**Hand-over after the customer visit: 48 V DC rectifier power system**

The customer runs telephone exchanges and transmission rooms. They need a rack-mounted system that turns three-phase mains into 48 V DC with the positive earthed, feeds the equipment and keeps outside batteries charged. We expect 300 systems a year. It is a mid-priced product: reliability comes before the last saving, but there is no money for show.

**Must take their stock rectifier module**
- Case 106 wide, 41 high, 286 mm deep; front bezel 107.4 x 43.4 x 12 mm; 1.6 kg.
- 56 A at 53.5 V, 3 kW, 95% efficient; own fan, blowing front to rear.
- Card-edge contacts at the rear; latch tooth under the front right corner.
- Swapped live from the front without tools. An inverted module must not touch its contacts.

**Electrical**
- Supply 230/400 V with neutral; full output down to 200 V a phase.
- 2,000 A at 53.5 V with any two modules out.
- Six essential feeders of 110 A, two other feeders of 600 A, and two battery strings of 1,000 A. In a long outage the 600 A feeders drop first, then the battery.
- Large cables have two-hole M10 lugs at 25.4 mm.
- Local display, Ethernet and alarm outputs; inputs for temperature, humidity, water, smoke and door sensors. This control part must be replaceable while the loads run.

**Installation**
- 19-inch rack to IEC 60297: holes 465.1 mm apart, 450 mm between posts.
- At most 19U high, 600 mm behind the posts' front face and 180 mm in front of it.
- At most 220 kg with modules.
- Cables come from an overhead ladder, which carries their weight. The rear can be reached during installation.

**Environment and safety**
- Dry room up to 40 °C. Exhaust at most 20 K above the room at full load.
- IP20. A 12 mm finger must reach nothing above 60 V, even while somebody operates the breakers.

---

**What the brief fixes**

- Modules: 2,000 / 56 = 35.7, so 36 carry the load and 38 cover two missing.
- Heat: 40 modules give 120 kW. At 95% efficiency the loss is 120 / 0.95 - 120 = 6.3 kW.
- Air leaving 20 K above a 40 °C room: 6,300 / (1.06 x 1,005 x 20) = 0.30 m³/s.

**1. Forty modules lying flat, four to a row**

Four bays at 109 mm pitch take 436 mm, and a bezel fits one rack unit. Ten rows therefore hold 40 modules in 444.5 mm.

The alternative is upright modules. Inside the same side walls there is 439 mm. Ten bezels of 43.4 mm would leave only 0.5 mm each, too tight for neighbours that are swapped by hand, so I count nine to a row and 40 modules need five rows. Their bezels alone take 5 x 107.4 = 537 mm. With the 310 mm distribution box that is 847 mm, more than 19U (844.6 mm) before any shelf sheet is counted.

**2. Distribution above, rack flanges set back**

Cables arrive from above, so the distribution box sits on the shelves. Below them, every feeder would have to pass the exhaust.

The body runs 653 mm back from the shelves' front edge, screw heads included. Flanges at that edge would break the 600 mm limit. I set their seat 132 mm back, which leaves 521 mm behind and 154 mm in front, measured to the controller's catch.

**3. Shelves that guide, latch and refuse a module**

- Tray and lid are 1 mm galvanised steel. Three staked partitions tie them into a stiff box.
- Each bay is 107.5 mm wide, so a 106 mm case has 0.75 mm of play a side. Ribs in the lid guide the outer flanks.
- The latch tooth drops into a floor slot. A dimple in the lid leaves the module 0.25 mm of lift, too little to free a tooth that passes right through the 1 mm floor.
- A lid tab stops an inverted module 12 mm out, with its longest contact 1 mm short of the socket.

**4. Copper that stays out of the air**

A backplane standing across each shelf would block the exhaust. Mine lies flat and shows the air its 2 mm edge. It needs six heavy copper layers, with earth planes between mains and DC; these are not drawn.

Two 25 x 4 mm bars take each shelf's 4 x 56 = 224 A to two 100 x 10 mm risers. The risers stand edge-on to the air and hide 20 mm of the duct's width; turned flat they would hide 200 mm.

Current densities at full output:

- Main bars, across a pair of 11 mm holes: 2,240 / (78 x 10) = 2.9 A/mm².
- Shelf bar, at a terminal screw: 224 / (20 x 4) = 2.8 A/mm².
- Shelf bar, across its clinch-nut hole: 224 / (14.5 x 4) = 3.9 A/mm². This is local, inside the joint where current is already passing to the riser.
- Load-breaker comb, at its neck, with all six breakers at 125 A: 750 / (55 x 4) = 3.4 A/mm².

Riser holes are 11 mm for M8 bolts, so 1.5 mm of play each way absorbs the stack's tolerance.

**5. One mains breaker per shelf**

Forty module breakers at 13 mm a pole would need 520 mm, more than the box is wide. Eleven poles take 143 mm. A tripped shelf costs four modules and leaves 36 x 56 = 2,016 A.

The top shelf is split between two phases, so the phases carry 12, 14 and 14 modules. At 200 V:

- worst phase: 14 x 3,000 / 0.95 / 200 = 221 A, through a 315 A main breaker;
- one shelf: 4 x 3,000 / 0.95 / 200 = 63 A, through a 75 A breaker and a 76 A terminal.

The row breakers are hydraulic-magnetic, because heat does not derate them. Mains and 48 V pass the breaker panel through separate windows.

**6. Loads that can be dropped in order**

Six 125 A breakers feed the essential loads straight from the negative riser. Two 800 A load fuses sit behind a 1,600 A contactor. Two 1,200 A battery fuses sit behind a 2,500 A shunt and a 2,400 A contactor. Separate contactors let the controller drop the large loads first and the battery last.

Fused cables land on upright terminals under the rear top cover. The positive bar stands on edge there and is bolted to the earth bar. A polycarbonate shield on the back cover keeps that cover off the terminals.

**7. A finger stopped twice**

Behind the front cover, a dead front fills the opening and lets only the noses of the breakers, surge protectors and earth terminal through. Its edge gaps are 2.5 mm at most, and its open bend corners leave under 5 mm. Rear vents are 5 mm wide: 490 slots of 5 x 35 mm open 858 cm², so 0.30 m³/s leaves at 3.5 m/s.

**8. A controller that slides out alone**

The controller slides in a cage and plugs into a card-edge socket, held by a sprung leaf. The rectifiers and power bars do not pass through it. Sensor sockets stay on a separate board in the strip.

**How each family is made at 300 a year**

- Trays, lids, box, duct, covers, rack angles and ties: turret-punched and bent galvanised sheet, 1 to 2 mm. This asks for one gauge per piece, bends of one thickness inside radius, and drawn collars where screws need thread.
- Partitions: 9,000 a year justify a stamping tool; the tabs are staked.
- Dead front and controller tray: laser cut and bent. The flat terminal shield is routed from sheet.
- Front cover, strip panels and controller tray: mild steel, powder coated, with window clearance for paint.
- Bars: stock copper, sawn or bent, drilled, tapped and tinned. The comb is punched and bent.
- Controller catch: stainless spring strip, cut, formed and blackened.
- Boards: etched and soldered FR4.
- Bought: modules, breakers, fuses, contactors, shunt, terminals, insulators and fasteners.

**Order of assembly**

1. Stake the partitions between tray and lid. Fit the backplane with its bars from behind.
2. Stack ten shelves and set the box floor on them.
3. Fit the negative riser, bars, shunt, contactors and fuses.
4. Add the right box side with the earth bar. Slide in the breaker panels from the left, fit the return bar and return riser, then add the left side.
5. Screw on rack angles and front ties, which set the shelf pitch. Only then bolt the risers to the shelf bars, from outside.
6. Add the duct's floor and sides and the rear ties. Wire the system before the roof and rear covers go on.
7. Fit roof, covers, strip panels, dead front and front cover, then the controller and the modules.

**Check against the brief**

| Target | Verdict |
|---|---|
| 2,000 A with two modules out | Met by rating: 38 x 56 = 2,128 A; full feeders take 6 x 110 + 2 x 600 = 1,860 A, leaving 268 A to charge batteries; heating to be tested |
| Feeders 110 / 600 A, batteries 1,000 A | Switchgear met by rating: 125 / 800 / 1,200 A; fuses to be derated for the box's warm air before release, then tested with the cable lugs |
| Loads dropped in order | Switchgear provided; sequence to be tested |
| Full output at 200 V | Breakers met by rating: 221 A on 315 A, 63 A on 75 A; shelf terminals and mains wires still to be derated for exhaust of up to 60 °C; the modules' output at 200 V to be tested |
| Module fit and tool-free live swap | Width met, 0.75 mm play a side; only 0.25 mm is left under the lid's dimple, so the shelf's height tolerance must be worked out; live swap to be tested |
| Inverted module | Stopped 1 mm short on nominal sizes; the 1 mm tab yields at about 250 x 4 / 14.7 = 68 N, so it must be stiffened before a hard push is tested |
| Display, network, alarms, sensors | Provided; to be tested |
| Control replaced while loads run | To be tested |
| Rack width | Met on nominal sizes only: the widest point, the earth screws, is 224.7 mm from centre against 225; the folded width's tolerance to be worked out before release, and to be measured on the first units |
| 19U; 600 and 180 mm | Met without cables: 754.9 mm high; 521 and 154 mm, or 175 mm in front with a module's lever open. Front plugs and their cable bends have 180 - 144 = 36 mm, to be checked when they are chosen |
| 220 kg | Estimate 183 kg before wiring and the backplanes' copper; to be weighed |
| 40 °C room, 20 K exhaust | To be tested |
| IP20 and finger | Gaps met; to be tested with the probe |
| Mid price | Not costed |

**Trade-offs, and what stays open**

- The box has no fan. It must lose an estimated 500 W through its walls and rear vents. The walls alone, 0.96 m² at some 6 W/m²K, would need a rise of 87 K. The vents' share must be worked out, and a fan or larger vents added if it falls short.
- A 75 A breaker only 13 mm wide needs the supplier's confirmation.
- The inner load terminal takes one lug. Return lugs sit at 42 mm centres, which limits their palms, and each 600 A feeder has one. The customer must still give cable and lug sizes, which also decide the holes in the blank top covers. Lug barrels rise above the shield and need sleeves, not drawn yet.
- An empty bay needs a blank to keep the air path; the model has none yet.
- There are no handles. The system is moved on a lift with its modules out, and its side earth lugs go on after racking.

Some internal sheet edges are still as cut, and gloves come off for fine wiring. I will hold back the sheet pieces' release until deburring is specified for every edge that a hand can reach.

design.py (build123d, millimetres) builds the pieces and their assembly, and ends with product, the parts list, where each made piece names the folder of its shop programs. Its other words: bodies: what moves as one, the first standing still; joins: how the copies of a body hold; joints: a tree, each at 0 in the pose drawn; flexible: thin and springy; stops: copies that meet at the end of a range; cables: drawn only; order: each copy with the way it comes from, and how far; show: about six seconds of the product at work; set: formed after fitting; limbs: a latch, tab or flap that bends as part of its piece; yearly: how many are made in a year; spec: the ratings, loads, sizes and flows of such a product; tools: tool points with their payload. Part 1 of 3:

FILE: design.py
"""Rack-mount 48 V DC rectifier system: forty plug-in rectifiers under a controller strip and a distribution box."""
from math import cos, radians, sin

from build123d import *


U, UNITS, ROWS = 44.45, 17, 10
HALF, DEPTH, HEIGHT = 221.5, 650, UNITS * U - 0.8
THIN, SHEET, PLATE = 1.0, 1.5, 2.0  # gauges; every bend has an inside radius of one thickness
INNER, BACK, FRONT = HALF - SHEET, DEPTH - SHEET, -12  # inside of the walls, rear flanges, plane of the front panels
LIP = 20
X, Y, Z = AXES = Vector(1, 0, 0), Vector(0, 1, 0), Vector(0, 0, 1)
CUT, SIDES = Mode.SUBTRACT, (-1, 1)
CLEAR = {3: 3.4, 4: 4.5, 6: 6.6, 8: 9, 10: 11}
PITCH = {3: 0.5, 4: 0.7, 6: 1, 8: 1.25, 10: 1.5}
SUNK, RIM = {3: 5.6, 4: 7.4}, {3: 0.35, 4: 0.5}  # heads of DIN 965 screws, whose rim stands above the countersink
WASHER = {3: (7, 0.6), 4: (9, 0.8), 6: (14, 1.3), 8: (18, 2), 10: (23, 2.5)}  # captive conical washers, pressed flat
COLLAR, CLINCH = {THIN: 1.1, SHEET: 1.3}, 4.2  # height of a drawn collar; hole of an M3 clinch standoff
PLAY = 1  # of a painted window round what stands in it

# Shelf, from the middle of its front lower edge
BAY = 109
BAYS_X = [BAY * (i - 1.5) for i in range(4)]
PARTITIONS_X = (-BAY, 0, BAY)
STAKE, TAB, TABS_Y = 0.3, 12, range(22, 263, 80)  # staked tabs of the partitions
ROW_GAP, SHELF_D, LID_D = 0.8, 345, 286
SHELF_H = U - ROW_GAP
SHELVES_Z = [ROW_GAP / 2 + U * i for i in range(ROWS)]
BAYS = [(z, x) for z in SHELVES_Z for x in BAYS_X]
RIB_L, RIB_W, RIB_Y, RIB_H = 260, 3, 142, HALF - 2 * THIN - (2 * BAY - SHEET / 2)  # guide of the outer bays
LATCH_X, LATCH_W, SLOT_Y = 49, 6, (4.7, 13)
DIMPLE, DIMPLE_AT, DIMPLE_H = (6, 20), (40, 22), 0.4  # in the lid, keeps a module's latch down in its slot
BAY_KEY_X, BAY_KEY_W, BAY_KEY_Z = 8, 24, 24  # a tab of the lid, stops the card of a module that is upside down
TIE_SLOT, WIRE_REST, REST_SLOTS = (3, 6), (56, 452), [(-22, 444), (22, 444)]  # for the cable ties of the mains wires

# Backplane and shelf bars
BOARD_Z, BOARD_T, BOARD_Y, BOARD_HALF, TAIL_HALF = 8, 2, (290, 430), 206, 174
BOARD_TOP = BOARD_Z + BOARD_T
POSTS = [(s * x, y) for s in (-1, 1) for x, y in ((200, 320), (BAY, 320), (45, 420))]
SOCKET_W, SOCKET_Y, SOCKET_H, CARD_W, CARD_T, CARD_Z = 72, (288, 310), 12, 64, 2, 16
BAR_W, BAR_T, BAR_H, BAR_BOLT_Z, BAR_SCREW_HOLE, BAR_NUT_HOLE = 25, 4, 28, 17, 5, 10.5
POWER_W, POWER_H = 12, 6  # soldered terminals, to which the bars are screwed metal to metal
BAR_Z = BOARD_TOP + POWER_H
BARS_Y = {1: 362.5, -1: 393.5}  # the negative bar runs to the right, the return to the left
TERMINAL_Y, TERMINAL_PITCH, TERMINAL_H, LINKS_X, LINK_Y = (412, 430), 10.16, 29, (76, 97), 423
TERMINAL_X = [TERMINAL_PITCH * (i - 1.5) for i in range(4)]  # line of the left pair of bays, line of the right pair, neutral, earth
BRIDGE, BRIDGE_AT = (16, 3, 8), (-TERMINAL_PITCH, 416)

# Rectifier
CASE_W, CASE_H, CASE_D, BEZEL_W, BEZEL_H = 106, 41, 286, 107.4, 43.4
FAN_X, FAN_Z, BADGE_D = 25, THIN + CASE_H / 2, 17
LOUVRES, LOUVRE_PITCH, LOUVRE_H = 7, 5.4, 3.6
PIVOT, OPEN, STROKE = (LATCH_X, -8, 5), 75, 310

# Rack angles and ties; each pattern is (y, z)
BOX_Z = ROWS * U
EAR_Y, EAR_LEG, EAR_HALF, RACK_X, RACK_SLOT = 130, 80, 482.6 / 2, 465.1 / 2, (9, 7)  # IEC 60297
RACK_Z = [U * n + z - ROW_GAP / 2 for n in range(0, UNITS, 2) for z in (6.35, 38.1)]
EAR_COLUMNS, FRONT_COLUMNS, REAR_COLUMNS, DUCT_COLUMNS = (166, 183, 200), (17, 32), (308, 323), (384, 399)
TIE_H, TIE_EDGE, TIE_ROWS, TIE_Z, DUCT_Z = 516, 8, (11, 31, 58), 8, 29
CORNER_Y, CORNER_SIZE, CORNER_COLUMNS, CORNER_Z = 572, (140, 76), (-52, 0, 52), 25


def span(middle, size):
    return middle - size / 2, middle + size / 2


def grid(us, vs):
    return [(u, v) for u in us for v in vs]


def lifted(points, heights):
    return [(y, z + h) for h in heights for y, z in points]


EAR_SHELF, EAR_BOX = grid(EAR_COLUMNS, (12, 31)), grid(EAR_COLUMNS, (20, 135, 212, 289))
FRONT_SHELF, FRONT_BOX = grid(FRONT_COLUMNS, [TIE_Z]), grid(FRONT_COLUMNS, TIE_ROWS)
REAR_SHELF, REAR_BOX = grid(REAR_COLUMNS, [TIE_Z]), grid(REAR_COLUMNS + DUCT_COLUMNS, TIE_ROWS)
REAR_DUCT = lifted(grid(DUCT_COLUMNS, [DUCT_Z]), SHELVES_Z)
CORNER_BOX = [(CORNER_Y + y, CORNER_Z) for y in CORNER_COLUMNS]
CORNER_DUCT = [(y, BOX_Z - z) for y, z in CORNER_BOX]
SHELF_HOLES, BOX_HOLES = EAR_SHELF + FRONT_SHELF + REAR_SHELF, EAR_BOX + FRONT_BOX + REAR_BOX + CORNER_BOX
EAR_HOLES = lifted(EAR_SHELF, SHELVES_Z) + lifted(EAR_BOX, [BOX_Z])
FRONT_HOLES = lifted(FRONT_SHELF, SHELVES_Z) + lifted(FRONT_BOX, [BOX_Z])
REAR_HOLES = lifted(REAR_SHELF, SHELVES_Z) + lifted(REAR_BOX, [BOX_Z]) + REAR_DUCT
CORNER_HOLES = lifted(CORNER_BOX, [BOX_Z]) + CORNER_DUCT

# Rear duct
DUCT_Y, DUCT_Z0, DUCT_H, SEAM_X = SHELF_D + 1, SHELVES_Z[0], BOX_Z - 1, 211
DUCT_FLOOR_HOLES = grid((-SEAM_X, SEAM_X), (365, 495, 625))
VENT_HOLES, BACK_HOLES = grid((-SEAM_X, SEAM_X), (35, 160, 285, 410)), grid((-SEAM_X, SEAM_X), (30, 155, 280))
VENT, VENT_PITCH, VENT_COLUMNS, BACK_ROWS = (5, 35), (8, 42), 49, (0, 3, 4, 5)
FOOT_H, FOOT_HOLES = 25, grid((-140, 0, 140), [14])  # the box floor's rear flange, which holds the back cover's foot
SHIELD_HALF, SHIELD_Z, SHIELD_GAP, SHIELD_POSTS = 198, (27, 165), 8, grid((-110, 110), (80, 145))

# Distribution box, from the middle of its front lower edge
BOX_H = HEIGHT - BOX_Z - 2 * SHEET - RIM[3]
ROOF_HOLES = grid((-SEAM_X, SEAM_X), [12 + 67 * i for i in range(10)])
FRONT_HATCH, REAR_HATCH, HATCH_EDGE = (175, (20, 164), 5), (180, (422, 636), 6), 9  # half width and rows of the screws, screws in a row
THUMB_HOLES = grid((-SEAM_X, SEAM_X), (68, 183, 298))
EARTH_Y, EARTH_Z = 499, 122
EARTH_SCREWS = grid(span(EARTH_Y, U), span(EARTH_Z, U))  # for two-hole lugs, 1.75 inch; their heads are low enough to pass the rack's posts
EARTH_STUDS = grid(span(EARTH_Y, 22), [EARTH_Z])  # flush outside; they hold the earth bar
PANEL_SCREWS = [(69, 269), (69, 225), (96, 192), (96, 148), (58, 114), (58, 70)]
GUARD_SCREWS, BLOCK_SCREWS, SUPPORT_SCREWS = grid([33], (148, 192)), grid((264, 299), (105, 170, 235)), grid([352], (143, 187))
STRIP_H, STRIP_ROWS = 44.5, (11, 34)
LEFT_HOLES, RIGHT_HOLES = grid((-SEAM_X, -BAY - 11), STRIP_ROWS), grid((11, SEAM_X), STRIP_ROWS)
SENSOR_X, SENSOR_PITCH, SENSOR_Z, PCB_T = 160, 13.4, 16, 1.6
SENSORS_X = [SENSOR_X + SENSOR_PITCH * i for i in range(-2, 3)]
SENSOR_POSTS, HARNESS_Y = grid((SENSOR_X - 33, SENSOR_X + 33), (14, 44)), 42
PLUG_H, PLUG_D = 6.1, 11.5  # wire-to-board sockets of 2.5 pitch

# Breakers and their panels; the supply and the small loads come straight down from the front top cover
GUARD_Y, PANEL_Y, BLOCK_Y, SUPPORT_Y, SUPPORT_H = 39, 106, 310, 340, 205
GUARD_HOLES, BRACKET_X = grid((-192, 192), (75, 265)), 186.5
RAIL_X, RAIL_L, RAIL_H, RAIL_SCREW, AC_Z, DC_Z, BLOCK_Z = 79, 214, 7.5, 100, 94, 242, 170  # DIN rail 35 x 7.5, EN 60715
POLE, WIDE_POLE, PE_W, BLOCK_W, BREAKER_H, NOSE_H, CLAMP_Y, CLAMP_D = 13, 26, 20, 44, 82, 45, 30, 12
ROW_X = -9  # where the breakers of both rows begin
AC_SURGE_X, AC_X = ROW_X + 2 * POLE, [ROW_X + POLE * (i + 4.5) for i in range(ROWS + 1)]  # the top shelf takes two poles
PE_X, DC_X = ROW_X - PE_W / 2, [ROW_X + WIDE_POLE * (i + 0.5) for i in range(6)]
DC_SURGE_X, CONTROL_X, ROW_END = ROW_X + 12.5 * POLE, ROW_X + 14 * POLE, ROW_X + 15 * POLE
BLOCKS_X, BLOCK_WAYS, BLOCK_INLETS = [BLOCK_W * i for i in range(-2, 3)], grid((-15, -5, 5, 15), (-20, -32, -44)), (-10.5, 10.5)
BLOCK_CLAMP = (16, 22)  # takes a flexible bar of 20 x 5, or a round conductor
OUTLETS = (-1, 1, 1, 1, -1)  # down on the blocks of neutral and earth, up on those of the three phases
MAIN_X, MAIN_Z, MAIN_SIZE, MAIN_PITCH = -100, 170, (140, 165), 35
MAIN_POLES = [MAIN_X + MAIN_PITCH * (i - 1.5) for i in range(4)]
MAIN_SCREWS, TOOTHED_T = grid(span(MAIN_X, 2 * MAIN_PITCH), span(MAIN_Z, 126)), 0.7
ROW_WINDOW, MAINS_WINDOW_Z, DC_WINDOW_Z, MAIN_WINDOW, MAIN_WINDOW_Z = (214, 18), 163, 188, (134, 18), 75  # mains and 48 V pass the panel apart
ROW_WINDOWS = grid([RAIL_X + 2], (MAINS_WINDOW_Z, DC_WINDOW_Z))

# Copper in the box; each pattern is (x, y). Loads are on the right, batteries on the left
BUS_T, RISER_X, RISER_W, BUS_Y, RISER_FOOT, RISER_HOLE = 10, 188, 100, 400, 20, 11  # the risers' holes leave their M8 bolts 1.5 of play
POST_H, POST_D, POST_FLATS = 40, 26, 27  # insulators; under a terminal, each turns onto its stud beside the other
BUS_Z, ARM_END, LINK_END = SHEET + POST_H, 25, -170
SHUNT_BOLTS, SHUNT_TAPS, SHUNT_H = grid((-45, 45), span(BUS_Y, 40)), grid((-14, 14), [BUS_Y - 20]), 34
BRANCH_X, CONTACTOR_Y, FUSE_X, FUSE_Y, FUSE_BAR = 128, (412, 480), 52, (500, 590), (136, (462, 522))
CONTACTOR_BOLTS, FUSE_BAR_POSTS = grid((-18, 18), CONTACTOR_Y), grid((-24, 24), [509])
FUSES_X = [s * (BRANCH_X + x) for s in SIDES for x in (-FUSE_X, FUSE_X)]
LUG_L, LUG_T, LUG_BARREL, EARTH_LUG = 32, 2.5, 6, (45, 5, 16)
LUG_PITCH = 25.4  # two-hole lugs, M10
PADDLE_X, PADDLE_W, PADDLE_H, PADDLE_TOE, PADDLE_LUG_Z, PADDLE_TAP_Z = -48, 60, 117, 17, 72, 38  # upright terminals, from their fuse's bolt
PADDLE_POSTS = grid([-24], (-17, 17))
FEEDER_X, FEEDER_W, FEEDER_RISE_Y, FEEDER_END, COMB_Y, COMB_TOOTH = 158, 40, 230, 396, (120, 175), 11
COMB_Z = DC_WINDOW_Z - BAR_T / 2
FEEDER_BOLTS, COMB_BOLTS, FEEDER_TAPS = grid([FEEDER_X], (362, 384)), grid([FEEDER_X], (135, 160)), grid([FEEDER_X], (187, 204))
FEEDER_POST, ARM_POST, LINK_POSTS = (FEEDER_X, 272), (100, 370), grid((-150, -100), [370])
FLOOR_POSTS = ([ARM_POST, *LINK_POSTS] + [(s * BRANCH_X + x, y) for s in SIDES for x, y in FUSE_BAR_POSTS]
               + [(at + (x if at > 0 else -x), FUSE_Y[1] + y) for at in FUSES_X for x, y in PADDLE_POSTS])
STIFFENER_Y, STIFFENER = 541, (428, 24, 18)
STIFFENER_STUDS = grid(range(-200, 201, 80), [STIFFENER_Y])
WIREWAY, WIREWAY_Y, FLOOR_SLOTS = (120, 36), 490, grid((-58, 58), (330, 410))

# The return bar stands on edge under the rear top cover and ends on the earth bar; each pattern is (x, z) or (y, z)
RETURN_Y, RETURN_Z, EARTH_W, EARTH_BAR_Z = 440, 190, 75, (85, 200)
RETURN_LUGS = grid([42 * (i - 2.5) for i in range(6)], (156, 156 + LUG_PITCH))  # four battery cables and two for the fused loads
RETURN_TAPS, OWN_TAPS, RETURN_POSTS = grid([s * (131 + 16 * i) for s in SIDES for i in range(3)], [225]), grid((42, 84), [225]), grid((-150, 150), [184])
RETURN_BOLTS, BOND_BOLTS, EARTH_TAP = grid((378, 416), span(RETURN_Z, 50)), grid(span(EARTH_Y, U), [178]), (EARTH_Y, 99)

# Controller, from the middle of its bay on the box floor
CONTROLLER_AT, CONTROLLER_D, CAGE_HALF, CAGE_H = (BAYS_X[1], 0, SHEET), 148, 55, 43
CAGE_STUDS, SOCKET_EAR = grid((-63, 63), (30, 120)), 2.5
MAIN_POSTS, MAIN_BOARD_Z, EDGE_W, EDGE_SCREW = grid((-40, 40), (26, 132)), 5, 41, 30
FACE_Z = MAIN_BOARD_Z + PCB_T
DISPLAY_POSTS, DISPLAY_Y, DISPLAY_LINK, MAIN_LINK = grid((-45, 18), [20]), FRONT + 6, (-22, 22), (-22, 22)
LCD_AT, LCD_SIZE, KEY = (-20, 30.5), (33, 13), 6
KEYS, LAMPS = grid((4, 12), (27, 35)), grid([-43], (26.5, 31, 35.5))
JACK_X, JACK_SIZE, JACK_PORTS = 33, (17.4, 28, 28), {-1: 7.4, 1: 20.6}
ALARM_X, ALARM_POLES, SERIAL_X, SERIAL_POLES = -18, 16, 13.5, 5
LEAF_T, LEAF_Z, LEAF_STUDS, TONGUE_Y, TONGUE_ANGLE, GRIP = 0.8, 23, (62, 72), (14, 32), 9, 10  # catch
LEAD_L, LEAD_ANGLE, EDGE_D, EDGE_PITCH = 8, 15, 12, 2.54  # lips that lead the tray in; the card edge's reach and pitch

UP, DOWN = (Align.CENTER, Align.CENTER, Align.MIN), (Align.CENTER, Align.CENTER, Align.MAX)


# Features, used inside a BuildPart

def axis_of(way):
    """Index of the axis that a way lies along, and 1 for its plus end."""
    i = [abs(c) for c in way].index(1)
    return i, int(tuple(way)[i] > 0)


def spots(way, level, points):
    """Places on the plane at a level across a way, their z along it."""
    i = axis_of(way)[0]
    return [Plane((*p[:i], level, *p[i:]), x_dir=AXES[i == 0], z_dir=way).location for p in points]


def block(x, y, z, mode=Mode.ADD):
    with Locations((min(x), min(y), min(z))):
        Box(*[max(r) - min(r) for r in (x, y, z)], align=Align.MIN, mode=mode)


def flange(corner, along, inward, up, height, t, r=None):
    """A bend and its leg, standing on the outer corner line."""
    r = r or t
    with BuildSketch(Plane(corner, x_dir=inward, z_dir=inward.cross(up))) as section:
        with Locations((r + t, r + t)):
            Circle(r + t)
            Circle(r, mode=CUT)
        Rectangle(r + t, r + t, align=Align.MIN, mode=Mode.INTERSECT)
        with Locations((0, r + t)):
            Rectangle(t, height - r - t, align=Align.MIN)
    extrude(section.sketch, along.length, dir=along.normalized())


def pan(box, floor, walls, t):
    """A sheet folded to the outside of a box; floor and walls are the ways that its faces look."""
    box = [sorted(r) for r in box]
    flat, (k, end) = [list(r) for r in box], axis_of(floor)
    flat[k][1 - end] = box[k][end] + t * (1 - 2 * end)
    for i, side in map(axis_of, walls):
        flat[i][side] += 2 * t * (1 - 2 * side)
    block(*flat)
    for wall in walls:
        i, side = axis_of(wall)
        j = 3 - i - k
        corner = AXES[i] * box[i][side] + AXES[k] * box[k][end] + AXES[j] * flat[j][0]
        flange(corner, AXES[j] * (flat[j][1] - flat[j][0]), -wall, -floor, box[k][1] - box[k][0], t)


def holes(places, d, depth):
    with Locations(*places):
        Cylinder(d / 2, depth, align=DOWN, mode=CUT)


def windows(places, width, height, depth):
    with Locations(*places):
        Box(width, height, depth, align=DOWN, mode=CUT)


def countersinks(places, thread, t):
    with Locations(*places):
        CounterSinkHole(CLEAR[thread] / 2, SUNK[thread] / 2, t, counter_sink_angle=90)


def collars(places, thread, t):
    """Drawn and tapped collars, rising from the face."""
    with Locations(*places):
        Cylinder((thread + t) / 2, COLLAR[t], align=UP)
    holes([p * Pos(0, 0, COLLAR[t]) for p in places], thread, t + COLLAR[t])


def emboss(place, width, length, height):
    """A rib or dimple in thin sheet, rising from the face."""
    for level, mode in ((0, Mode.ADD), (-THIN, CUT)):
        with BuildSketch(place * Pos(0, 0, level)) as foot:
            RectangleRounded(width + 2 * height, length + 2 * height, 1 + height)
        extrude(foot.sketch, height, dir=place.z_axis.direction, taper=45, mode=mode)


# Shelves

def tab_slots(level):
    windows(spots(Z, level, grid(PARTITIONS_X, TABS_Y)), SHEET + 0.2, TAB + 0.2, THIN)


def make_shelf_tray():
    with BuildPart() as tray:
        pan([(-HALF, HALF), (0, SHELF_D), (0, SHELF_H)], -Z, [-X, X], THIN)
        block((-TAIL_HALF, TAIL_HALF), (SHELF_D, BOARD_Y[1]), (0, THIN))
        block(span(0, WIRE_REST[0]), (BOARD_Y[1], WIRE_REST[1]), (0, THIN))
        windows(spots(Z, THIN, REST_SLOTS), *TIE_SLOT, THIN)
        for s in SIDES:
            holes(spots(s * X, s * HALF, SHELF_HOLES), CLEAR[4], THIN)
        for x in BAYS_X:
            block(span(x + LATCH_X, LATCH_W + 2), SLOT_Y, (0, THIN), CUT)
        tab_slots(THIN)
        holes(spots(Z, THIN, POSTS), CLINCH, THIN)
    return tray.part


def make_shelf_lid():
    leg = HALF - 2 * THIN
    with BuildPart() as lid:
        pan([(-leg - THIN, leg + THIN), (0, SHELF_D), (2.5, SHELF_H)], Z, [-X, X], THIN)
        block((-BOARD_HALF - 2, BOARD_HALF + 2), (LID_D, SHELF_D), (0, SHELF_H), CUT)
        tab_slots(SHELF_H)
        for s in SIDES:
            collars(spots(-s * X, s * leg, SHELF_HOLES), 4, THIN)
            emboss(*spots(-s * X, s * leg, [(RIB_Y, FAN_Z)]), RIB_L, RIB_W, RIB_H)
        for x in BAYS_X:
            emboss(*spots(-Z, SHELF_H - THIN, [(x + DIMPLE_AT[0], DIMPLE_AT[1])]), *DIMPLE, DIMPLE_H)
            flange(Vector(x + BAY_KEY_X - BAY_KEY_W / 2, LID_D + 2 * THIN, SHELF_H), X * BAY_KEY_W, -Y, -Z, SHELF_H - BAY_KEY_Z, THIN)
    return lid.part


def make_partition(staked=True):
    head = (SHEET + 1, TAB + 1)
    proud = 0 if staked else STAKE * head[0] * head[1] / (SHEET * TAB)
    with BuildPart() as partition:
        block(span(0, SHEET), (0, LID_D - 2), (THIN, SHELF_H - THIN))
        for y in TABS_Y:
            block(span(0, SHEET), span(y, TAB), (-proud, SHELF_H + proud))
            for z in ((-STAKE, 0), (SHELF_H, SHELF_H + STAKE)) if staked else ():
                block(span(0, head[0]), span(y, head[1]), z)
    return partition.part


def make_backplane():
    with BuildPart() as board:
        block((-BOARD_HALF, BOARD_HALF), (BOARD_Y[0], SHELF_D - 2), (0, BOARD_T))
        block((-TAIL_HALF, TAIL_HALF), BOARD_Y, (0, BOARD_T))
        fillet(board.edges().filter_by(Axis.Z), 2)
        holes(spots(Z, BOARD_T, POSTS), 3.2, BOARD_T)
    return board.part


def make_power_terminal():
    with BuildPart() as terminal:
        Box(POWER_W, POWER_W, POWER_H, align=UP)
        Hole(2)
    return terminal.part


def make_module_socket():
    mouth, funnel, slot = SOCKET_Y[0], 2, (CARD_W + 1.6, CARD_T + 0.4)
    with BuildPart() as socket:
        block(span(0, SOCKET_W), SOCKET_Y, (0, SOCKET_H))
        place = spots(-Y, mouth, [(0, CARD_Z - BOARD_TOP)])
        windows(place, *slot, 12)
        with BuildSketch(*place):
            Rectangle(slot[0] + 2 * funnel, slot[1] + 2 * funnel)
        extrude(amount=-funnel, taper=45, mode=CUT)
    return socket.part

def make_mains_terminal():
    with BuildPart() as terminal:
        block(span(0, 4 * TERMINAL_PITCH), TERMINAL_Y, (0, TERMINAL_H))
        windows(spots(Y, TERMINAL_Y[1], grid(TERMINAL_X, [10])), 8, 8, 10)
        windows(spots(Y, TERMINAL_Y[1], grid(TERMINAL_X, [21])), 6, 4, 10)  # released from the duct with a screwdriver
        windows(spots(Z, TERMINAL_H, [BRIDGE_AT]), *BRIDGE)
    return terminal.part


def make_terminal_bridge():  # puts both pairs of bays on one phase
    with BuildPart() as bridge:
        Box(*BRIDGE, align=DOWN)
        Box(BRIDGE[0] + 2, BRIDGE[1] + 2, 2, align=UP)
    return bridge.part


# Rectifier, a sealed unit

def make_rectifier_case():
    with BuildPart() as case:
        block(span(0, CASE_W), (0, CASE_D), (THIN, THIN + CASE_H))
        block(span(0, CASE_W - 2), (0, CASE_D - 1), span(FAN_Z, 40), CUT)
        block(span(LATCH_X, LATCH_W + 0.6), (0, SLOT_Y[1]), (0, 5), CUT)
        windows(spots(Y, CASE_D, grid([6.4 * i for i in range(-7, 8)], [30.5])), 5, 20, 1)
        for s in SIDES:  # the fan's seat
            block((FAN_X + s * 20, FAN_X + s * 20.6), (0, 30), (THIN, THIN + CASE_H))
            block((FAN_X + s * 19.2, FAN_X + s * 20.6), (28, 30), (THIN, THIN + CASE_H))
        block((-CASE_W / 2, 0), (45, 250), (THIN, 26))  # converter
        block(span(0, CARD_W), (CASE_D, CASE_D + 10), span(CARD_Z, CARD_T))  # card edge
        block(span(-8, 6), (CASE_D, CASE_D + 13), span(CARD_Z, CARD_T))  # the earth finger leads
    return case.part


def make_rectifier_bezel():
    left, right = -BEZEL_W / 2 + 2, LATCH_X - LATCH_W / 2 - 2
    with BuildPart() as bezel:
        block(span(0, BEZEL_W), (FRONT, 0), span(SHELF_H / 2, BEZEL_H))
        chamfer(bezel.faces().sort_by(Axis.Y)[0].edges(), 0.6)
        block((left, right), (FRONT + 2.5, -1.5), span(FAN_Z, 39), CUT)
        rows = [FAN_Z + LOUVRE_PITCH * (i - (LOUVRES - 1) / 2) for i in range(LOUVRES)]
        for x in ((left, FAN_X - 0.8), (FAN_X + 0.8, right)):
            windows(spots(-Y, FRONT, grid([sum(x) / 2], rows)), x[1] - x[0], LOUVRE_H, 2.5)
        holes(spots(Y, 0, [(FAN_X, FAN_Z)]), 37, 1.5)
        block(span(LATCH_X, LATCH_W + 0.6), (FRONT, 0), (0, 40), CUT)
    return bezel.part


def make_rectifier_fan():
    with BuildPart() as fan:
        Box(40, 40, 28, align=UP)
        Hole(19)
        Cylinder(9, 28, align=UP)
        with Locations((0, 0, 10)), PolarLocations(13.5, 5):
            Box(10, 12, 1, rotation=(40, 0, 0))
        with Locations((0, 0, 27)), PolarLocations(14, 4):
            Box(11, 2, 2)
    return fan.part


def make_rectifier_badge():
    with BuildPart() as badge:
        Cylinder(BADGE_D / 2, 1, align=UP)
        chamfer(badge.edges().sort_by(Axis.Z)[-1], 0.5)
    return badge.part


def make_rectifier_latch():
    y, z = PIVOT[1:]
    with BuildPart() as latch:
        with BuildSketch(Plane.YZ):
            with Locations((y, z)):
                Circle(y - FRONT)
            Polygon((FRONT, z), (y, z), (y, 39), (FRONT - 3, 39), (FRONT - 3, 34), (FRONT, 31), align=None)
            Polygon((y, 2), (6, 2), (5.1, -0.3), (7.5, -0.3), (11, 2), (11, 6), (y, 8), align=None)  # heel and tooth
        extrude(amount=LATCH_W / 2, both=True)
    return latch.part


# Rack angles, ties and duct

def tie(s, y, z, points):
    block((s * HALF, s * (HALF + PLATE)), y, z)
    countersinks(spots(s * X, s * (HALF + PLATE), points), 4, PLATE)


def make_rack_angle(s):
    with BuildPart() as angle:
        pan([(s * HALF, s * EAR_HALF), (EAR_Y, EAR_Y + EAR_LEG), (0, HEIGHT)], -s * X, [-Y], PLATE)
        countersinks(spots(s * X, s * (HALF + PLATE), EAR_HOLES), 4, PLATE)
        with BuildSketch(*spots(-Y, EAR_Y, grid([s * RACK_X], RACK_Z))):
            SlotOverall(*RACK_SLOT)
        extrude(amount=-PLATE, mode=CUT)
    return angle.part


def make_front_tie():
    with BuildPart() as strip:
        tie(1, (FRONT_COLUMNS[0] - TIE_EDGE, FRONT_COLUMNS[1] + TIE_EDGE), (0, TIE_H), FRONT_HOLES)
    return strip.part


def make_rear_tie(s):
    with BuildPart() as plate:
        tie(s, (REAR_COLUMNS[0] - TIE_EDGE, DUCT_COLUMNS[1] + TIE_EDGE), (0, TIE_H), REAR_HOLES)
    return plate.part


def make_corner_plate():
    with BuildPart() as plate:
        tie(1, span(CORNER_Y, CORNER_SIZE[0]), span(BOX_Z, CORNER_SIZE[1]), CORNER_HOLES)
    return plate.part


def on_side(s, points):
    return [p for p in points if p[0] * s > 0]


def make_duct_side(s):
    with BuildPart() as side:
        pan([(s * (HALF - LIP), s * HALF), (DUCT_Y, BACK), (DUCT_Z0, DUCT_H)], s * X, [Y, -Z], SHEET)
        collars(spots(-s * X, s * INNER, REAR_DUCT + CORNER_DUCT), 4, SHEET)
        collars(spots(-Y, BACK - SHEET, on_side(s, VENT_HOLES)), 3, SHEET)
        countersinks(spots(-Z, DUCT_Z0, on_side(s, DUCT_FLOOR_HOLES)), 3, SHEET)
    return side.part


def make_duct_floor():
    z = (DUCT_Z0 + SHEET, DUCT_Z0 + 2 * SHEET)
    with BuildPart() as floor:
        block(span(0, 2 * INNER - 4), (DUCT_Y, BACK - 3), z)
        block(span(0, 2 * TAIL_HALF + 2), (DUCT_Y, BOARD_Y[1] + 1), z, CUT)
        block(span(0, WIRE_REST[0] + 2), (DUCT_Y, WIRE_REST[1] + 1), z, CUT)
        collars(spots(Z, z[1], DUCT_FLOOR_HOLES), 3, SHEET)
    return floor.part


def rear_cover(z, rows, screws):
    """A vented plate; rows are counted from the lowest that fits."""
    with BuildSketch(Plane((0, DEPTH, sum(z) / 2), x_dir=X, z_dir=-Y)) as plate:
        Rectangle(2 * INNER, z[1] - z[0])
        with Locations([(0, VENT_PITCH[1] * (row - max(rows) / 2)) for row in rows]), GridLocations(*VENT_PITCH, VENT_COLUMNS, 1):
            Rectangle(*VENT, mode=CUT)
    extrude(plate.sketch, SHEET, dir=-Y)
    holes(spots(Y, DEPTH, screws), CLEAR[3], SHEET)


def make_vent_cover():
    with BuildPart() as cover:
        rear_cover((DUCT_Z0, DUCT_H), range(ROWS), VENT_HOLES)
    return cover.part


# Distribution box

def make_box_side(s):
    with BuildPart() as side:
        pan([(s * (HALF - LIP), s * HALF), (0, BACK), (0, BOX_H)], s * X, [-Y, Y, Z], SHEET)
        holes(spots(s * X, s * HALF, [p for p in BOX_HOLES if p[1] < STRIP_H]), CLEAR[4], SHEET)
        collars(spots(-s * X, s * INNER, [p for p in BOX_HOLES if p[1] > STRIP_H]), 4, SHEET)
        countersinks(spots(s * X, s * HALF, PANEL_SCREWS + GUARD_SCREWS + BLOCK_SCREWS + SUPPORT_SCREWS), 3, SHEET)
        collars(spots(Y, SHEET, on_side(s, THUMB_HOLES)), 4, SHEET)
        holes(spots(-Y, 0, grid([s * SEAM_X], STRIP_ROWS)), CLINCH, SHEET)
        collars(spots(-Y, BACK - SHEET, on_side(s, BACK_HOLES)), 3, SHEET)
        collars(spots(-Z, BOX_H - SHEET, on_side(s, ROOF_HOLES)), 3, SHEET)
        if s > 0:
            holes(spots(X, HALF, EARTH_SCREWS), CLEAR[6], SHEET)
            holes(spots(X, HALF, EARTH_STUDS), 6, SHEET)
    return side.part


def in_bay(points):
    return [(x + CONTROLLER_AT[0], y) for x, y in points]


def make_box_floor():
    edge = HALF - LIP - 1
    with BuildPart() as floor:
        pan([(-INNER, INNER), (2 * SHEET, BACK - 2 * SHEET), (0, STRIP_H)], -Z, [-X, X], SHEET)
        for x in ((-edge, -BAY - 2), (2, edge)):
            flange(Vector(x[0], 0, 0), X * (x[1] - x[0]), Y, Z, STRIP_H, SHEET)
        flange(Vector(-edge, BACK, 0), X * 2 * edge, -Y, Z, FOOT_H, SHEET)
        collars(spots(-Y, BACK - SHEET, FOOT_HOLES), 3, SHEET)
        windows(spots(-Y, 0, [(SENSOR_X - 2, SENSOR_Z + 4)]), 76, 12, SHEET)
        holes(spots(-Y, 0, [p for p in LEFT_HOLES + RIGHT_HOLES if abs(p[0]) < edge]), CLINCH, SHEET)
        for s in SIDES:
            collars(spots(-s * X, s * (INNER - SHEET), [p for p in BOX_HOLES if p[1] < STRIP_H]), 4, SHEET)
        windows(spots(Z, SHEET, [(s * (RISER_X + BUS_T / 2), BUS_Y) for s in SIDES]), BUS_T + 24, RISER_W + 18, SHEET)
        windows(spots(Z, SHEET, [(0, WIREWAY_Y)]), *WIREWAY, SHEET)
        windows(spots(Z, SHEET, FLOOR_SLOTS), *TIE_SLOT, SHEET)
        holes(spots(Z, SHEET, FLOOR_POSTS + [FEEDER_POST]), 6, SHEET)
        holes(spots(Z, SHEET, in_bay(CAGE_STUDS) + STIFFENER_STUDS), 3, SHEET)
        holes(spots(Z, SHEET, SENSOR_POSTS), CLINCH, SHEET)
    return floor.part


def make_floor_stiffener():  # under the fuses
    with BuildPart() as channel:
        pan([span(0, STIFFENER[0]), span(STIFFENER_Y, STIFFENER[1]), (0, STIFFENER[2])], -Z, [-Y, Y], SHEET)
        holes(spots(Z, SHEET, STIFFENER_STUDS), CLEAR[3], SHEET)
    return channel.part


def hatch_holes(half, rows, count):
    return grid([half * (2 * i / (count - 1) - 1) for i in range(count)], rows) + grid((-half, half), [sum(rows) / 2])


def make_roof():
    edge, z = HALF - LIP - 1, (BOX_H, BOX_H + SHEET)
    with BuildPart() as roof:
        block(span(0, 2 * HALF - 2), (2 * SHEET, BACK - 2 * SHEET), z)
        for y, inward in ((0, Y), (BACK, -Y)):
            flange(Vector(-edge, y, z[1]), X * 2 * edge, inward, -Z, 12, SHEET)
        for half, rows, count in (FRONT_HATCH, REAR_HATCH):
            block((HATCH_EDGE - half, half - HATCH_EDGE), (rows[0] + HATCH_EDGE, rows[1] - HATCH_EDGE), z, CUT)
            collars(spots(-Z, BOX_H, hatch_holes(half, rows, count)), 3, SHEET)
        countersinks(spots(Z, z[1], ROOF_HOLES), 3, SHEET)
    return roof.part


def make_top_cover(half, rows, count):  # a blank gland plate for the supply, load and battery cables
    z = (BOX_H + SHEET, BOX_H + 2 * SHEET)
    with BuildPart() as cover:
        block((-half - HATCH_EDGE, half + HATCH_EDGE), (rows[0] - HATCH_EDGE, rows[1] + HATCH_EDGE), z)
        countersinks(spots(Z, z[1], hatch_holes(half, rows, count)), 3, SHEET)
    return cover.part


def make_back_cover():  # lets out the heat of bars, breakers and fuses
    with BuildPart() as cover:
        rear_cover((0, BOX_H), BACK_ROWS, BACK_HOLES + FOOT_HOLES)
        holes(spots(Y, DEPTH, SHIELD_POSTS), CLINCH, SHEET)
    return cover.part


def make_terminal_shield():  # insulates the back cover from the battery and load terminals, and comes off with it
    y = DEPTH - SHIELD_GAP
    with BuildPart() as shield:
        block((-SHIELD_HALF, SHIELD_HALF), (y - SHEET, y), SHIELD_Z)
        holes(spots(Y, y, SHIELD_POSTS), CLEAR[3], SHEET)
    return shield.part


def front_pan(x, z):
    pan([x, (FRONT, 0), z], -Y, [-X, X, -Z, Z], SHEET)


def make_front_cover():
    with BuildPart() as cover:
        front_pan((-HALF, HALF), (STRIP_H + 1, BOX_H + SHEET))
        holes(spots(-Y, FRONT, THUMB_HOLES), 6.4, SHEET)
    return cover.part


def make_left_panel():
    with BuildPart() as panel:
        front_pan((-HALF, -BAY - 0.5), (0.5, STRIP_H))
        countersinks(spots(-Y, FRONT, LEFT_HOLES), 3, SHEET)
    return panel.part


def make_right_panel():
    with BuildPart() as panel:
        front_pan((0.5, HALF), (0.5, STRIP_H))
        countersinks(spots(-Y, FRONT, RIGHT_HOLES), 3, SHEET)
        windows(spots(-Y, FRONT, [(SENSOR_X, SENSOR_Z + PCB_T + PLUG_H / 2)]), 5 * SENSOR_PITCH + PLAY / 2, PLUG_H + 1.5 * PLAY, SHEET)
    return panel.part


def cross_member(y, z, web, screws):
    """A channel from wall to wall, tapped for the screws in the box's sides."""
    pan([(-INNER, INNER), y, z], web, [-X, X], SHEET)
    for s in SIDES:
        collars(spots(-s * X, s * (INNER - SHEET), screws), 3, SHEET)


def rail_panel(front, y, z, screws):
    """A cross member whose long edges are folded back, which stiffens it and spares the wires."""
    cross_member((front, y + SHEET), z, Y, screws)
    for edge, inward in ((z[0] - 2 * SHEET, Z), (z[1] + 2 * SHEET, -Z)):
        flange(Vector(6 - INNER, y, edge), X * (2 * INNER - 12), inward, Y, 10, SHEET)


def rail_screws(x, rows):
    return grid((x - RAIL_SCREW, x + RAIL_SCREW), rows)


def make_breaker_panel():
    with BuildPart() as panel:
        rail_panel(50, PANEL_Y, (60, 280), PANEL_SCREWS)
        collars(spots(Y, PANEL_Y + SHEET, MAIN_SCREWS + rail_screws(RAIL_X, (AC_Z, DC_Z))), 4, SHEET)
        windows(spots(-Y, PANEL_Y, ROW_WINDOWS), *ROW_WINDOW, SHEET)
        windows(spots(-Y, PANEL_Y, [(MAIN_X, MAIN_WINDOW_Z)]), *MAIN_WINDOW, SHEET)
    return panel.part


def make_guard_bracket():
    with BuildPart() as bracket:
        pan([(BRACKET_X, INNER), (25, GUARD_Y + 2 * SHEET), span(MAIN_Z, 210)], Y, [X], SHEET)
        collars(spots(-X, INNER - SHEET, GUARD_SCREWS), 3, SHEET)
        collars(spots(Y, GUARD_Y + 2 * SHEET, on_side(1, GUARD_HOLES)), 3, SHEET)
    return bracket.part


def make_dead_front():  # a tray that fills the front opening, so that no finger passes it
    y = (GUARD_Y, GUARD_Y + SHEET)
    with BuildPart() as guard:
        pan([span(0, 2 * (HALF - LIP) - 3), (2, y[1]), (STRIP_H + 2.5, BOX_H - 11.5)], Y, [-X, X, -Z, Z], SHEET)
        for left, z in ((ROW_X, AC_Z), (ROW_X - PE_W, DC_Z)):
            block((left - 1, ROW_END + 1), y, span(z, NOSE_H + 2), CUT)
        windows(spots(-Y, GUARD_Y, [(MAIN_X, MAIN_Z)]), 72, 52, SHEET)
        holes(spots(-Y, GUARD_Y, GUARD_HOLES), CLEAR[3], SHEET)
    return guard.part


def make_block_panel():
    with BuildPart() as panel:
        rail_panel(255, BLOCK_Y, (95, 245), BLOCK_SCREWS)
        collars(spots(Y, BLOCK_Y + SHEET, rail_screws(0, [BLOCK_Z])), 4, SHEET)
    return panel.part


def make_bar_support():
    lip, half = RETURN_Y - POST_H, 170
    with BuildPart() as support:
        cross_member((SUPPORT_Y, SUPPORT_Y + 24), (130, SUPPORT_H - 2 * SHEET), -Y, SUPPORT_SCREWS)
        flange(Vector(-half, SUPPORT_Y, SUPPORT_H), X * 2 * half, -Z, Y, lip - SUPPORT_Y - 2 * SHEET, SHEET)
        flange(Vector(-half, lip, SUPPORT_H), X * 2 * half, -Y, -Z, 35, SHEET)
        holes(spots(Y, lip, RETURN_POSTS), 6, SHEET)
    return support.part


# Copper

def tapped(d, way, level, points):
    return [(d, True, place) for place in spots(way, level, points)]


def drilled(d, way, level, points):
    return [(d, False, place) for place in spots(way, level, points)]


def branch(s, points):
    return [(s * BRANCH_X + x, y) for x, y in points]


def riser_bolts(s):
    return grid([BARS_Y[s]], [z + BAR_Z + BAR_BOLT_Z - BOX_Z for z in SHELVES_Z])


MID, BUS_TOP, RISER_OUT, RETURN_FACE = BUS_T / 2, BUS_Z + BUS_T, RISER_X + BUS_T, RETURN_Y + BUS_T
FUSE_BAR_BOLTS = CONTACTOR_BOLTS[1::2] + grid((-FUSE_X, FUSE_X), FUSE_Y[:1])
FLAT_BARS = {  # x, y, holes
    "link": ((LINK_END, -ARM_END), span(BUS_Y, RISER_W),
             tapped(10, Z, BUS_T, SHUNT_BOLTS[:2] + branch(-1, CONTACTOR_BOLTS[::2])) + drilled(CLEAR[6], Z, BUS_T, LINK_POSTS)),
    "fuse": (span(0, FUSE_BAR[0]), FUSE_BAR[1], tapped(10, Z, BUS_T, FUSE_BAR_BOLTS) + drilled(CLEAR[6], Z, BUS_T, FUSE_BAR_POSTS))}

BARS = {  # centre line, width and its way, thickness, holes
    "shelf": ([(-TAIL_HALF, 0, BAR_T / 2), (RISER_X - BAR_T / 2, 0, BAR_T / 2), (RISER_X - BAR_T / 2, 0, BAR_H)], Y * BAR_W, BAR_T,
              drilled(BAR_SCREW_HOLE, Z, BAR_T, grid(BAYS_X, [0])) + drilled(BAR_NUT_HOLE, X, RISER_X, [(0, BAR_BOLT_Z)])),
    "negative riser": ([(RISER_X + MID, BUS_Y, RISER_FOOT - BOX_Z), (RISER_X + MID, BUS_Y, BUS_Z + MID), (ARM_END, BUS_Y, BUS_Z + MID)], Y * RISER_W, BUS_T,
                       drilled(RISER_HOLE, X, RISER_OUT, riser_bolts(1)) + drilled(CLEAR[6], Z, BUS_TOP, [ARM_POST])
                       + tapped(10, Z, BUS_TOP, SHUNT_BOLTS[2:] + branch(1, CONTACTOR_BOLTS[::2])) + tapped(8, Z, BUS_TOP, FEEDER_BOLTS)),
    "return riser": ([(-RISER_X - MID, BUS_Y, z) for z in (RISER_FOOT - BOX_Z, RETURN_Z + RISER_W / 2)], Y * RISER_W, BUS_T,
                     drilled(RISER_HOLE, -X, -RISER_OUT, riser_bolts(-1) + RETURN_BOLTS)),
    "return": ([(x, y, RETURN_Z) for x, y in ((MID - RISER_X, BUS_Y - RISER_W / 2), (MID - RISER_X, RETURN_Y + MID),
                                              (INNER - 3 * MID, RETURN_Y + MID), (INNER - 3 * MID, EARTH_Y + EARTH_W / 2))], Z * RISER_W, BUS_T,
               tapped(10, -X, -RISER_X, RETURN_BOLTS) + tapped(10, Y, RETURN_FACE, RETURN_LUGS) + tapped(6, Y, RETURN_FACE, RETURN_TAPS + OWN_TAPS)
               + drilled(CLEAR[6], Y, RETURN_FACE, RETURN_POSTS) + drilled(CLEAR[10], X, INNER - BUS_T, BOND_BOLTS)),
    "earth": ([(INNER - MID, EARTH_Y, z) for z in EARTH_BAR_Z], Y * EARTH_W, BUS_T,
              tapped(6, X, INNER, EARTH_SCREWS) + tapped(8, X, INNER, [EARTH_TAP]) + tapped(10, X, INNER, BOND_BOLTS) + drilled(CLEAR[6], X, INNER, EARTH_STUDS)),
    "feeder": ([(FEEDER_X, y, z) for y, z in ((FEEDER_END, BUS_TOP + MID), (FEEDER_RISE_Y, BUS_TOP + MID),
                                              (FEEDER_RISE_Y, COMB_Z - MID), (COMB_Y[0], COMB_Z - MID))], X * FEEDER_W, BUS_T,
               drilled(CLEAR[8], Z, BUS_TOP + BUS_T, FEEDER_BOLTS) + drilled(CLEAR[6], Z, BUS_TOP + BUS_T, [FEEDER_POST])
               + tapped(8, Z, COMB_Z, COMB_BOLTS) + tapped(6, Z, COMB_Z, FEEDER_TAPS)),
    "terminal": ([(PADDLE_TOE, 0, MID), (PADDLE_X, 0, MID), (PADDLE_X, 0, PADDLE_H)], Y * PADDLE_W, BUS_T,  # takes a lug on each face; the inner load terminal only on its outer one
                 tapped(10, Z, BUS_T, [(0, 0)]) + drilled(CLEAR[6], Z, BUS_T, PADDLE_POSTS) + tapped(6, X, PADDLE_X + MID, [(0, PADDLE_TAP_Z)])
                 + drilled(CLEAR[10], X, PADDLE_X + MID, grid([0], (PADDLE_LUG_Z, PADDLE_LUG_Z + LUG_PITCH))))}


def make_flat_bar(x, y, bores):
    with BuildPart() as bar:
        block(x, y, (0, BUS_T))
        for d, _, place in bores:
            holes([place], d, BUS_T)
    return bar.part


def straights(line, t):
    """Way and length of each straight of a bar's centre line, between its bends."""
    runs = [Vector(b) - Vector(a) for a, b in zip(line, line[1:])]
    return [(run.normalized(), run.length - 1.5 * t * ((i > 0) + (i < len(runs) - 1))) for i, run in enumerate(runs)]


def make_bar(line, across, t, bores):
    legs = straights(line, t)
    with BuildPart() as bar:
        with BuildSketch(Plane(line[0], x_dir=across, z_dir=legs[0][0])):
            Rectangle(across.length, t)
        extrude(amount=legs[0][1])
        for corner, (before, _), (way, length) in zip(line[1:], legs, legs[1:]):
            flange(Vector(corner) + (before - way) * t / 2 - across / 2, across, -before, way, length + 2 * t, t)
        for d, _, place in bores:
            holes([place], d, t)
    return bar.part


def make_breaker_comb():  # feeds the load breakers from below
    front, z = PANEL_Y - CLAMP_Y - BAR_T / 2, (COMB_Z, COMB_Z + BAR_T)
    with BuildPart() as comb:
        block((DC_X[0] - COMB_TOOTH / 2, DC_X[-1] + COMB_TOOTH / 2), (front + 2 * BAR_T, COMB_Y[1]), z)
        block(span(FEEDER_X, FEEDER_W), COMB_Y, z)
        for x in DC_X:
            flange(Vector(x - COMB_TOOTH / 2, front, COMB_Z), X * COMB_TOOTH, Y, Z, DC_Z - BREAKER_H / 2 + CLAMP_D - COMB_Z, BAR_T)
        holes(spots(Z, z[1], COMB_BOLTS), CLEAR[8], BAR_T)
    return comb.part


# Bought switchgear

def make_insulator(height):
    with BuildPart() as insulator:
        Cylinder(POST_D / 2, height, align=UP)
        with BuildSketch(Plane.XY.offset(height / 2)):
            RegularPolygon(POST_FLATS / 2, 6, major_radius=False)
        extrude(amount=6, both=True)
        holes(spots(Z, height, [(0, 0)]) + spots(-Z, 0, [(0, 0)]), 6, 14)
    return insulator.part


def bridge(bolts, tag, body):
    """A contactor, fuse or shunt that spans two bars with its tags."""
    block(*tag, (0, BUS_T))
    block(*body)
    holes(spots(Z, BUS_T, bolts), CLEAR[10], BUS_T)


def make_shunt():
    with BuildPart() as shunt:
        bridge(SHUNT_BOLTS, (span(0, 130), span(BUS_Y, 76)), (span(0, 46), span(BUS_Y, 70), (0, SHUNT_H)))
        holes(spots(Z, SHUNT_H, SHUNT_TAPS), 6, 12)
    return shunt.part


def make_contactor():
    y = sum(CONTACTOR_Y) / 2
    with BuildPart() as contactor:
        bridge(CONTACTOR_BOLTS, (span(0, 70), span(y, 96)), (span(0, 96), span(y, 40), (2, 75)))
    return contactor.part


def make_fuse():
    y = sum(FUSE_Y) / 2
    with BuildPart() as fuse:
        bridge(grid([0], FUSE_Y), (span(0, 32), span(y, 120)), (span(0, 50), span(y, 38), (1, 50)))
    return fuse.part


def make_din_rail():
    with BuildPart() as rail:
        block(span(0, RAIL_L), (-RAIL_H, 0), span(0, 27))
        block(span(0, RAIL_L), (-RAIL_H, 1 - RAIL_H), span(0, 35))
        block(span(0, RAIL_L), (-RAIL_H, -1), span(0, 25), CUT)
        holes(spots(Y, 0, rail_screws(0, [0])), CLEAR[4], 1)
    return rail.part


def rail_body(width):
    """A modular device to DIN 43880, from the face that its rail lies on."""
    block(span(0, width - 0.2), (-RAIL_H - 50, -2), span(0, BREAKER_H))
    block(span(0, width - 0.2), (-RAIL_H - 68, -RAIL_H), span(0, NOSE_H))
    block(span(0, width), (-RAIL_H, 1 - RAIL_H), span(0, 35), CUT)
    block(span(0, width), (-RAIL_H, 0), span(0, 33.6), CUT)


def make_rail_unit(width, poles=1, toggle=True, bore=8):
    mouths = [width * ((i + 0.5) / poles - 0.5) for i in range(poles)]
    with BuildPart() as unit:
        rail_body(width)
        for way in (Z, -Z):
            windows(spots(way, way.Z * BREAKER_H / 2, grid(mouths, [-CLAMP_Y])), max(width / poles / 2, bore), 14, CLAMP_D)
        holes(spots(-Y, -RAIL_H - 50, grid(mouths, (-34, 34))), 7, 8)
        if toggle:
            block(span(0, width - 6), (-RAIL_H - 76, -RAIL_H - 68), (3, 10))
    return unit.part


def make_distribution_block():
    with BuildPart() as unit:
        rail_body(BLOCK_W)
        holes(spots(Z, BREAKER_H / 2, BLOCK_WAYS), 8, CLAMP_D)
        windows(spots(-Z, -BREAKER_H / 2, grid(BLOCK_INLETS, [-CLAMP_Y])), *BLOCK_CLAMP, CLAMP_D)
    return unit.part


def make_main_breaker():
    with BuildPart() as breaker:
        block(span(MAIN_X, MAIN_SIZE[0]), (PANEL_Y - 60, PANEL_Y), span(MAIN_Z, MAIN_SIZE[1]))
        block(span(MAIN_X, 70), (PANEL_Y - 68, PANEL_Y), span(MAIN_Z, 50))
        block(span(MAIN_X, 14), (PANEL_Y - 82, PANEL_Y), span(MAIN_Z + 8, 12))
        with Locations(*spots(-Y, PANEL_Y - 60, MAIN_SCREWS)):
            CounterBoreHole(CLEAR[4] / 2, 5, 54, 60)
        for way in (Z, -Z):
            windows(spots(way, MAIN_Z + way.Z * MAIN_SIZE[1] / 2, grid(MAIN_POLES, [PANEL_Y - CLAMP_Y])), 22, 20, CLAMP_D)
    return breaker.part


def make_cable_lug(bolt, length, palm, barrel):
    with BuildPart() as lug:
        block((-1.25 * bolt, 2 * bolt), span(0, 2.5 * bolt), (0, palm))
        Hole(bolt / 2 + 0.2)
        with Locations(*spots(X, 2 * bolt - 2, [(0, barrel / 2)])):
            Cylinder(barrel / 2, length - 2 * bolt + 2, align=UP)
        holes(spots(X, length, [(0, barrel / 2)]), 0.7 * barrel, 14)
    return lug.part


def make_grommet(length, width):
    with BuildPart() as grommet:
        Box(length + 6, width + 6, SHEET + 3)
        Box(length + 6, width + 6, SHEET, mode=CUT)
        Box(length, width, SHEET)
        Box(length - 4, width - 4, SHEET + 3, mode=CUT)
    return grommet.part


# Controller and sensor board

def plug_width(poles):
    return 2.5 * poles + 2.4


def lead_in(root, inward, width):
    """A lip on the rear edge of a thin sheet, turned inward."""
    tilt = radians(LEAD_ANGLE)
    with BuildSketch(Plane(root, x_dir=inward, z_dir=Y)) as section:
        Rectangle(THIN, width, align=(Align.MIN, Align.CENTER))
    bend = revolve(section.sketch, Axis(root + inward * 2 * THIN, Y.cross(inward)), LEAD_ANGLE)
    way = Y * cos(tilt) + inward * sin(tilt)
    extrude(bend.faces().filter_by(lambda f: f.normal_at().dot(way) > 0.999)[0], (LEAD_L - 2 * THIN * sin(tilt)) / cos(tilt))


def make_controller_tray():
    half, rear = CASE_W / 2, CONTROLLER_D - LEAD_L
    with BuildPart() as tray:
        pan([(-half, half), (FRONT + 2 * THIN, rear), (0, CASE_H)], -Z, [-X, X], THIN)
        chamfer(tray.edges().filter_by(Axis.X).group_by(Axis.Z)[-1].group_by(Axis.Y)[-1], 4)
        lead_in(Y * rear, Z, 88)
        for s in SIDES:
            lead_in(Vector(s * half, rear, CASE_H / 2), -s * X, 26)
        flange(Vector(2.5 - half, FRONT, 0), X * 96.5, Y, Z, CAGE_H - 0.5, THIN)
        windows(spots(-Y, FRONT, [LCD_AT]), *LCD_SIZE, THIN)
        windows(spots(-Y, FRONT, KEYS), KEY + PLAY, KEY + PLAY, THIN)
        holes(spots(-Y, FRONT, LAMPS), 3.6, THIN)
        holes(spots(-Y, FRONT, DISPLAY_POSTS), CLINCH, THIN)
        windows(spots(-Y, FRONT, [(JACK_X, FACE_Z + JACK_SIZE[2] / 2)]), JACK_SIZE[0] + PLAY, JACK_SIZE[2] + PLAY, THIN)
        for x, poles in ((ALARM_X, ALARM_POLES), (SERIAL_X, SERIAL_POLES)):
            windows(spots(-Y, FRONT, [(x, FACE_Z + PLUG_H / 2)]), plug_width(poles) + PLAY, PLUG_H + PLAY, THIN)
        holes(spots(Z, THIN, MAIN_POSTS), CLINCH, THIN)
        holes(spots(X, half, grid(LEAF_STUDS, [LEAF_Z])), 3, THIN)
        block((half - THIN, half), (TONGUE_Y[0] - 3, TONGUE_Y[1] + 2), span(LEAF_Z, 12), CUT)
    return tray.part


def make_controller_cage():
    y = (2 * SHEET, CONTROLLER_D - SHEET)
    with BuildPart() as cage:
        pan([(-CAGE_HALF, CAGE_HALF), y, (2 * SHEET, CAGE_H)], Z, [-X, X], SHEET)
        for s in SIDES:
            flange(Vector(s * (CAGE_HALF - SHEET), y[0], 0), Y * (y[1] - y[0]), Z, s * X, 16, SHEET)
        flange(Vector(-51, CONTROLLER_D + SHEET, CAGE_H), X * 102, -Y, -Z, CAGE_H - 0.3, SHEET)
        block(span(0, EDGE_W + 3), (CONTROLLER_D, CONTROLLER_D + SHEET), (0, 11), CUT)
        collars(spots(-Y, CONTROLLER_D, grid((-EDGE_SCREW, EDGE_SCREW), [FACE_Z - PCB_T / 2])), 3, SHEET)
        holes(spots(Z, SHEET, CAGE_STUDS), CLEAR[3], SHEET)
        block((CAGE_HALF - SHEET, CAGE_HALF), (TONGUE_Y[0] - 0.8, TONGUE_Y[1]), span(LEAF_Z, 12), CUT)
    return cage.part


def make_controller_latch():
    x, r, tilt = CASE_W / 2 - THIN, 4 * LEAF_T, radians(TONGUE_ANGLE)
    with BuildPart() as latch:
        block((x - LEAF_T, x), (FRONT - GRIP + r + LEAF_T, LEAF_STUDS[1] + 6), span(LEAF_Z, 30))
        flange(Vector(x - LEAF_T, FRONT - GRIP, LEAF_Z - 15), Z * 30, Y, X, GRIP, LEAF_T, r)  # a finger behind it frees the catch and pulls
        block((x - LEAF_T, x), (TONGUE_Y[0] - 1.5, TONGUE_Y[1]), span(LEAF_Z, 10), CUT)
        with BuildSketch(Plane.XZ.offset(-TONGUE_Y[1])), Locations((x - LEAF_T / 2, LEAF_Z)):
            Rectangle(LEAF_T, 8)
        root = revolve(axis=Axis((x + r, TONGUE_Y[1], 0), Z), revolution_arc=TONGUE_ANGLE)
        way = Vector(sin(tilt), -cos(tilt), 0)
        extrude(root.faces().filter_by(lambda f: f.normal_at().dot(way) > 0.999)[0], TONGUE_Y[1] - TONGUE_Y[0] - 0.3)
        holes(spots(X, x, grid(LEAF_STUDS, [LEAF_Z])), 3.2, LEAF_T)
    return latch.part
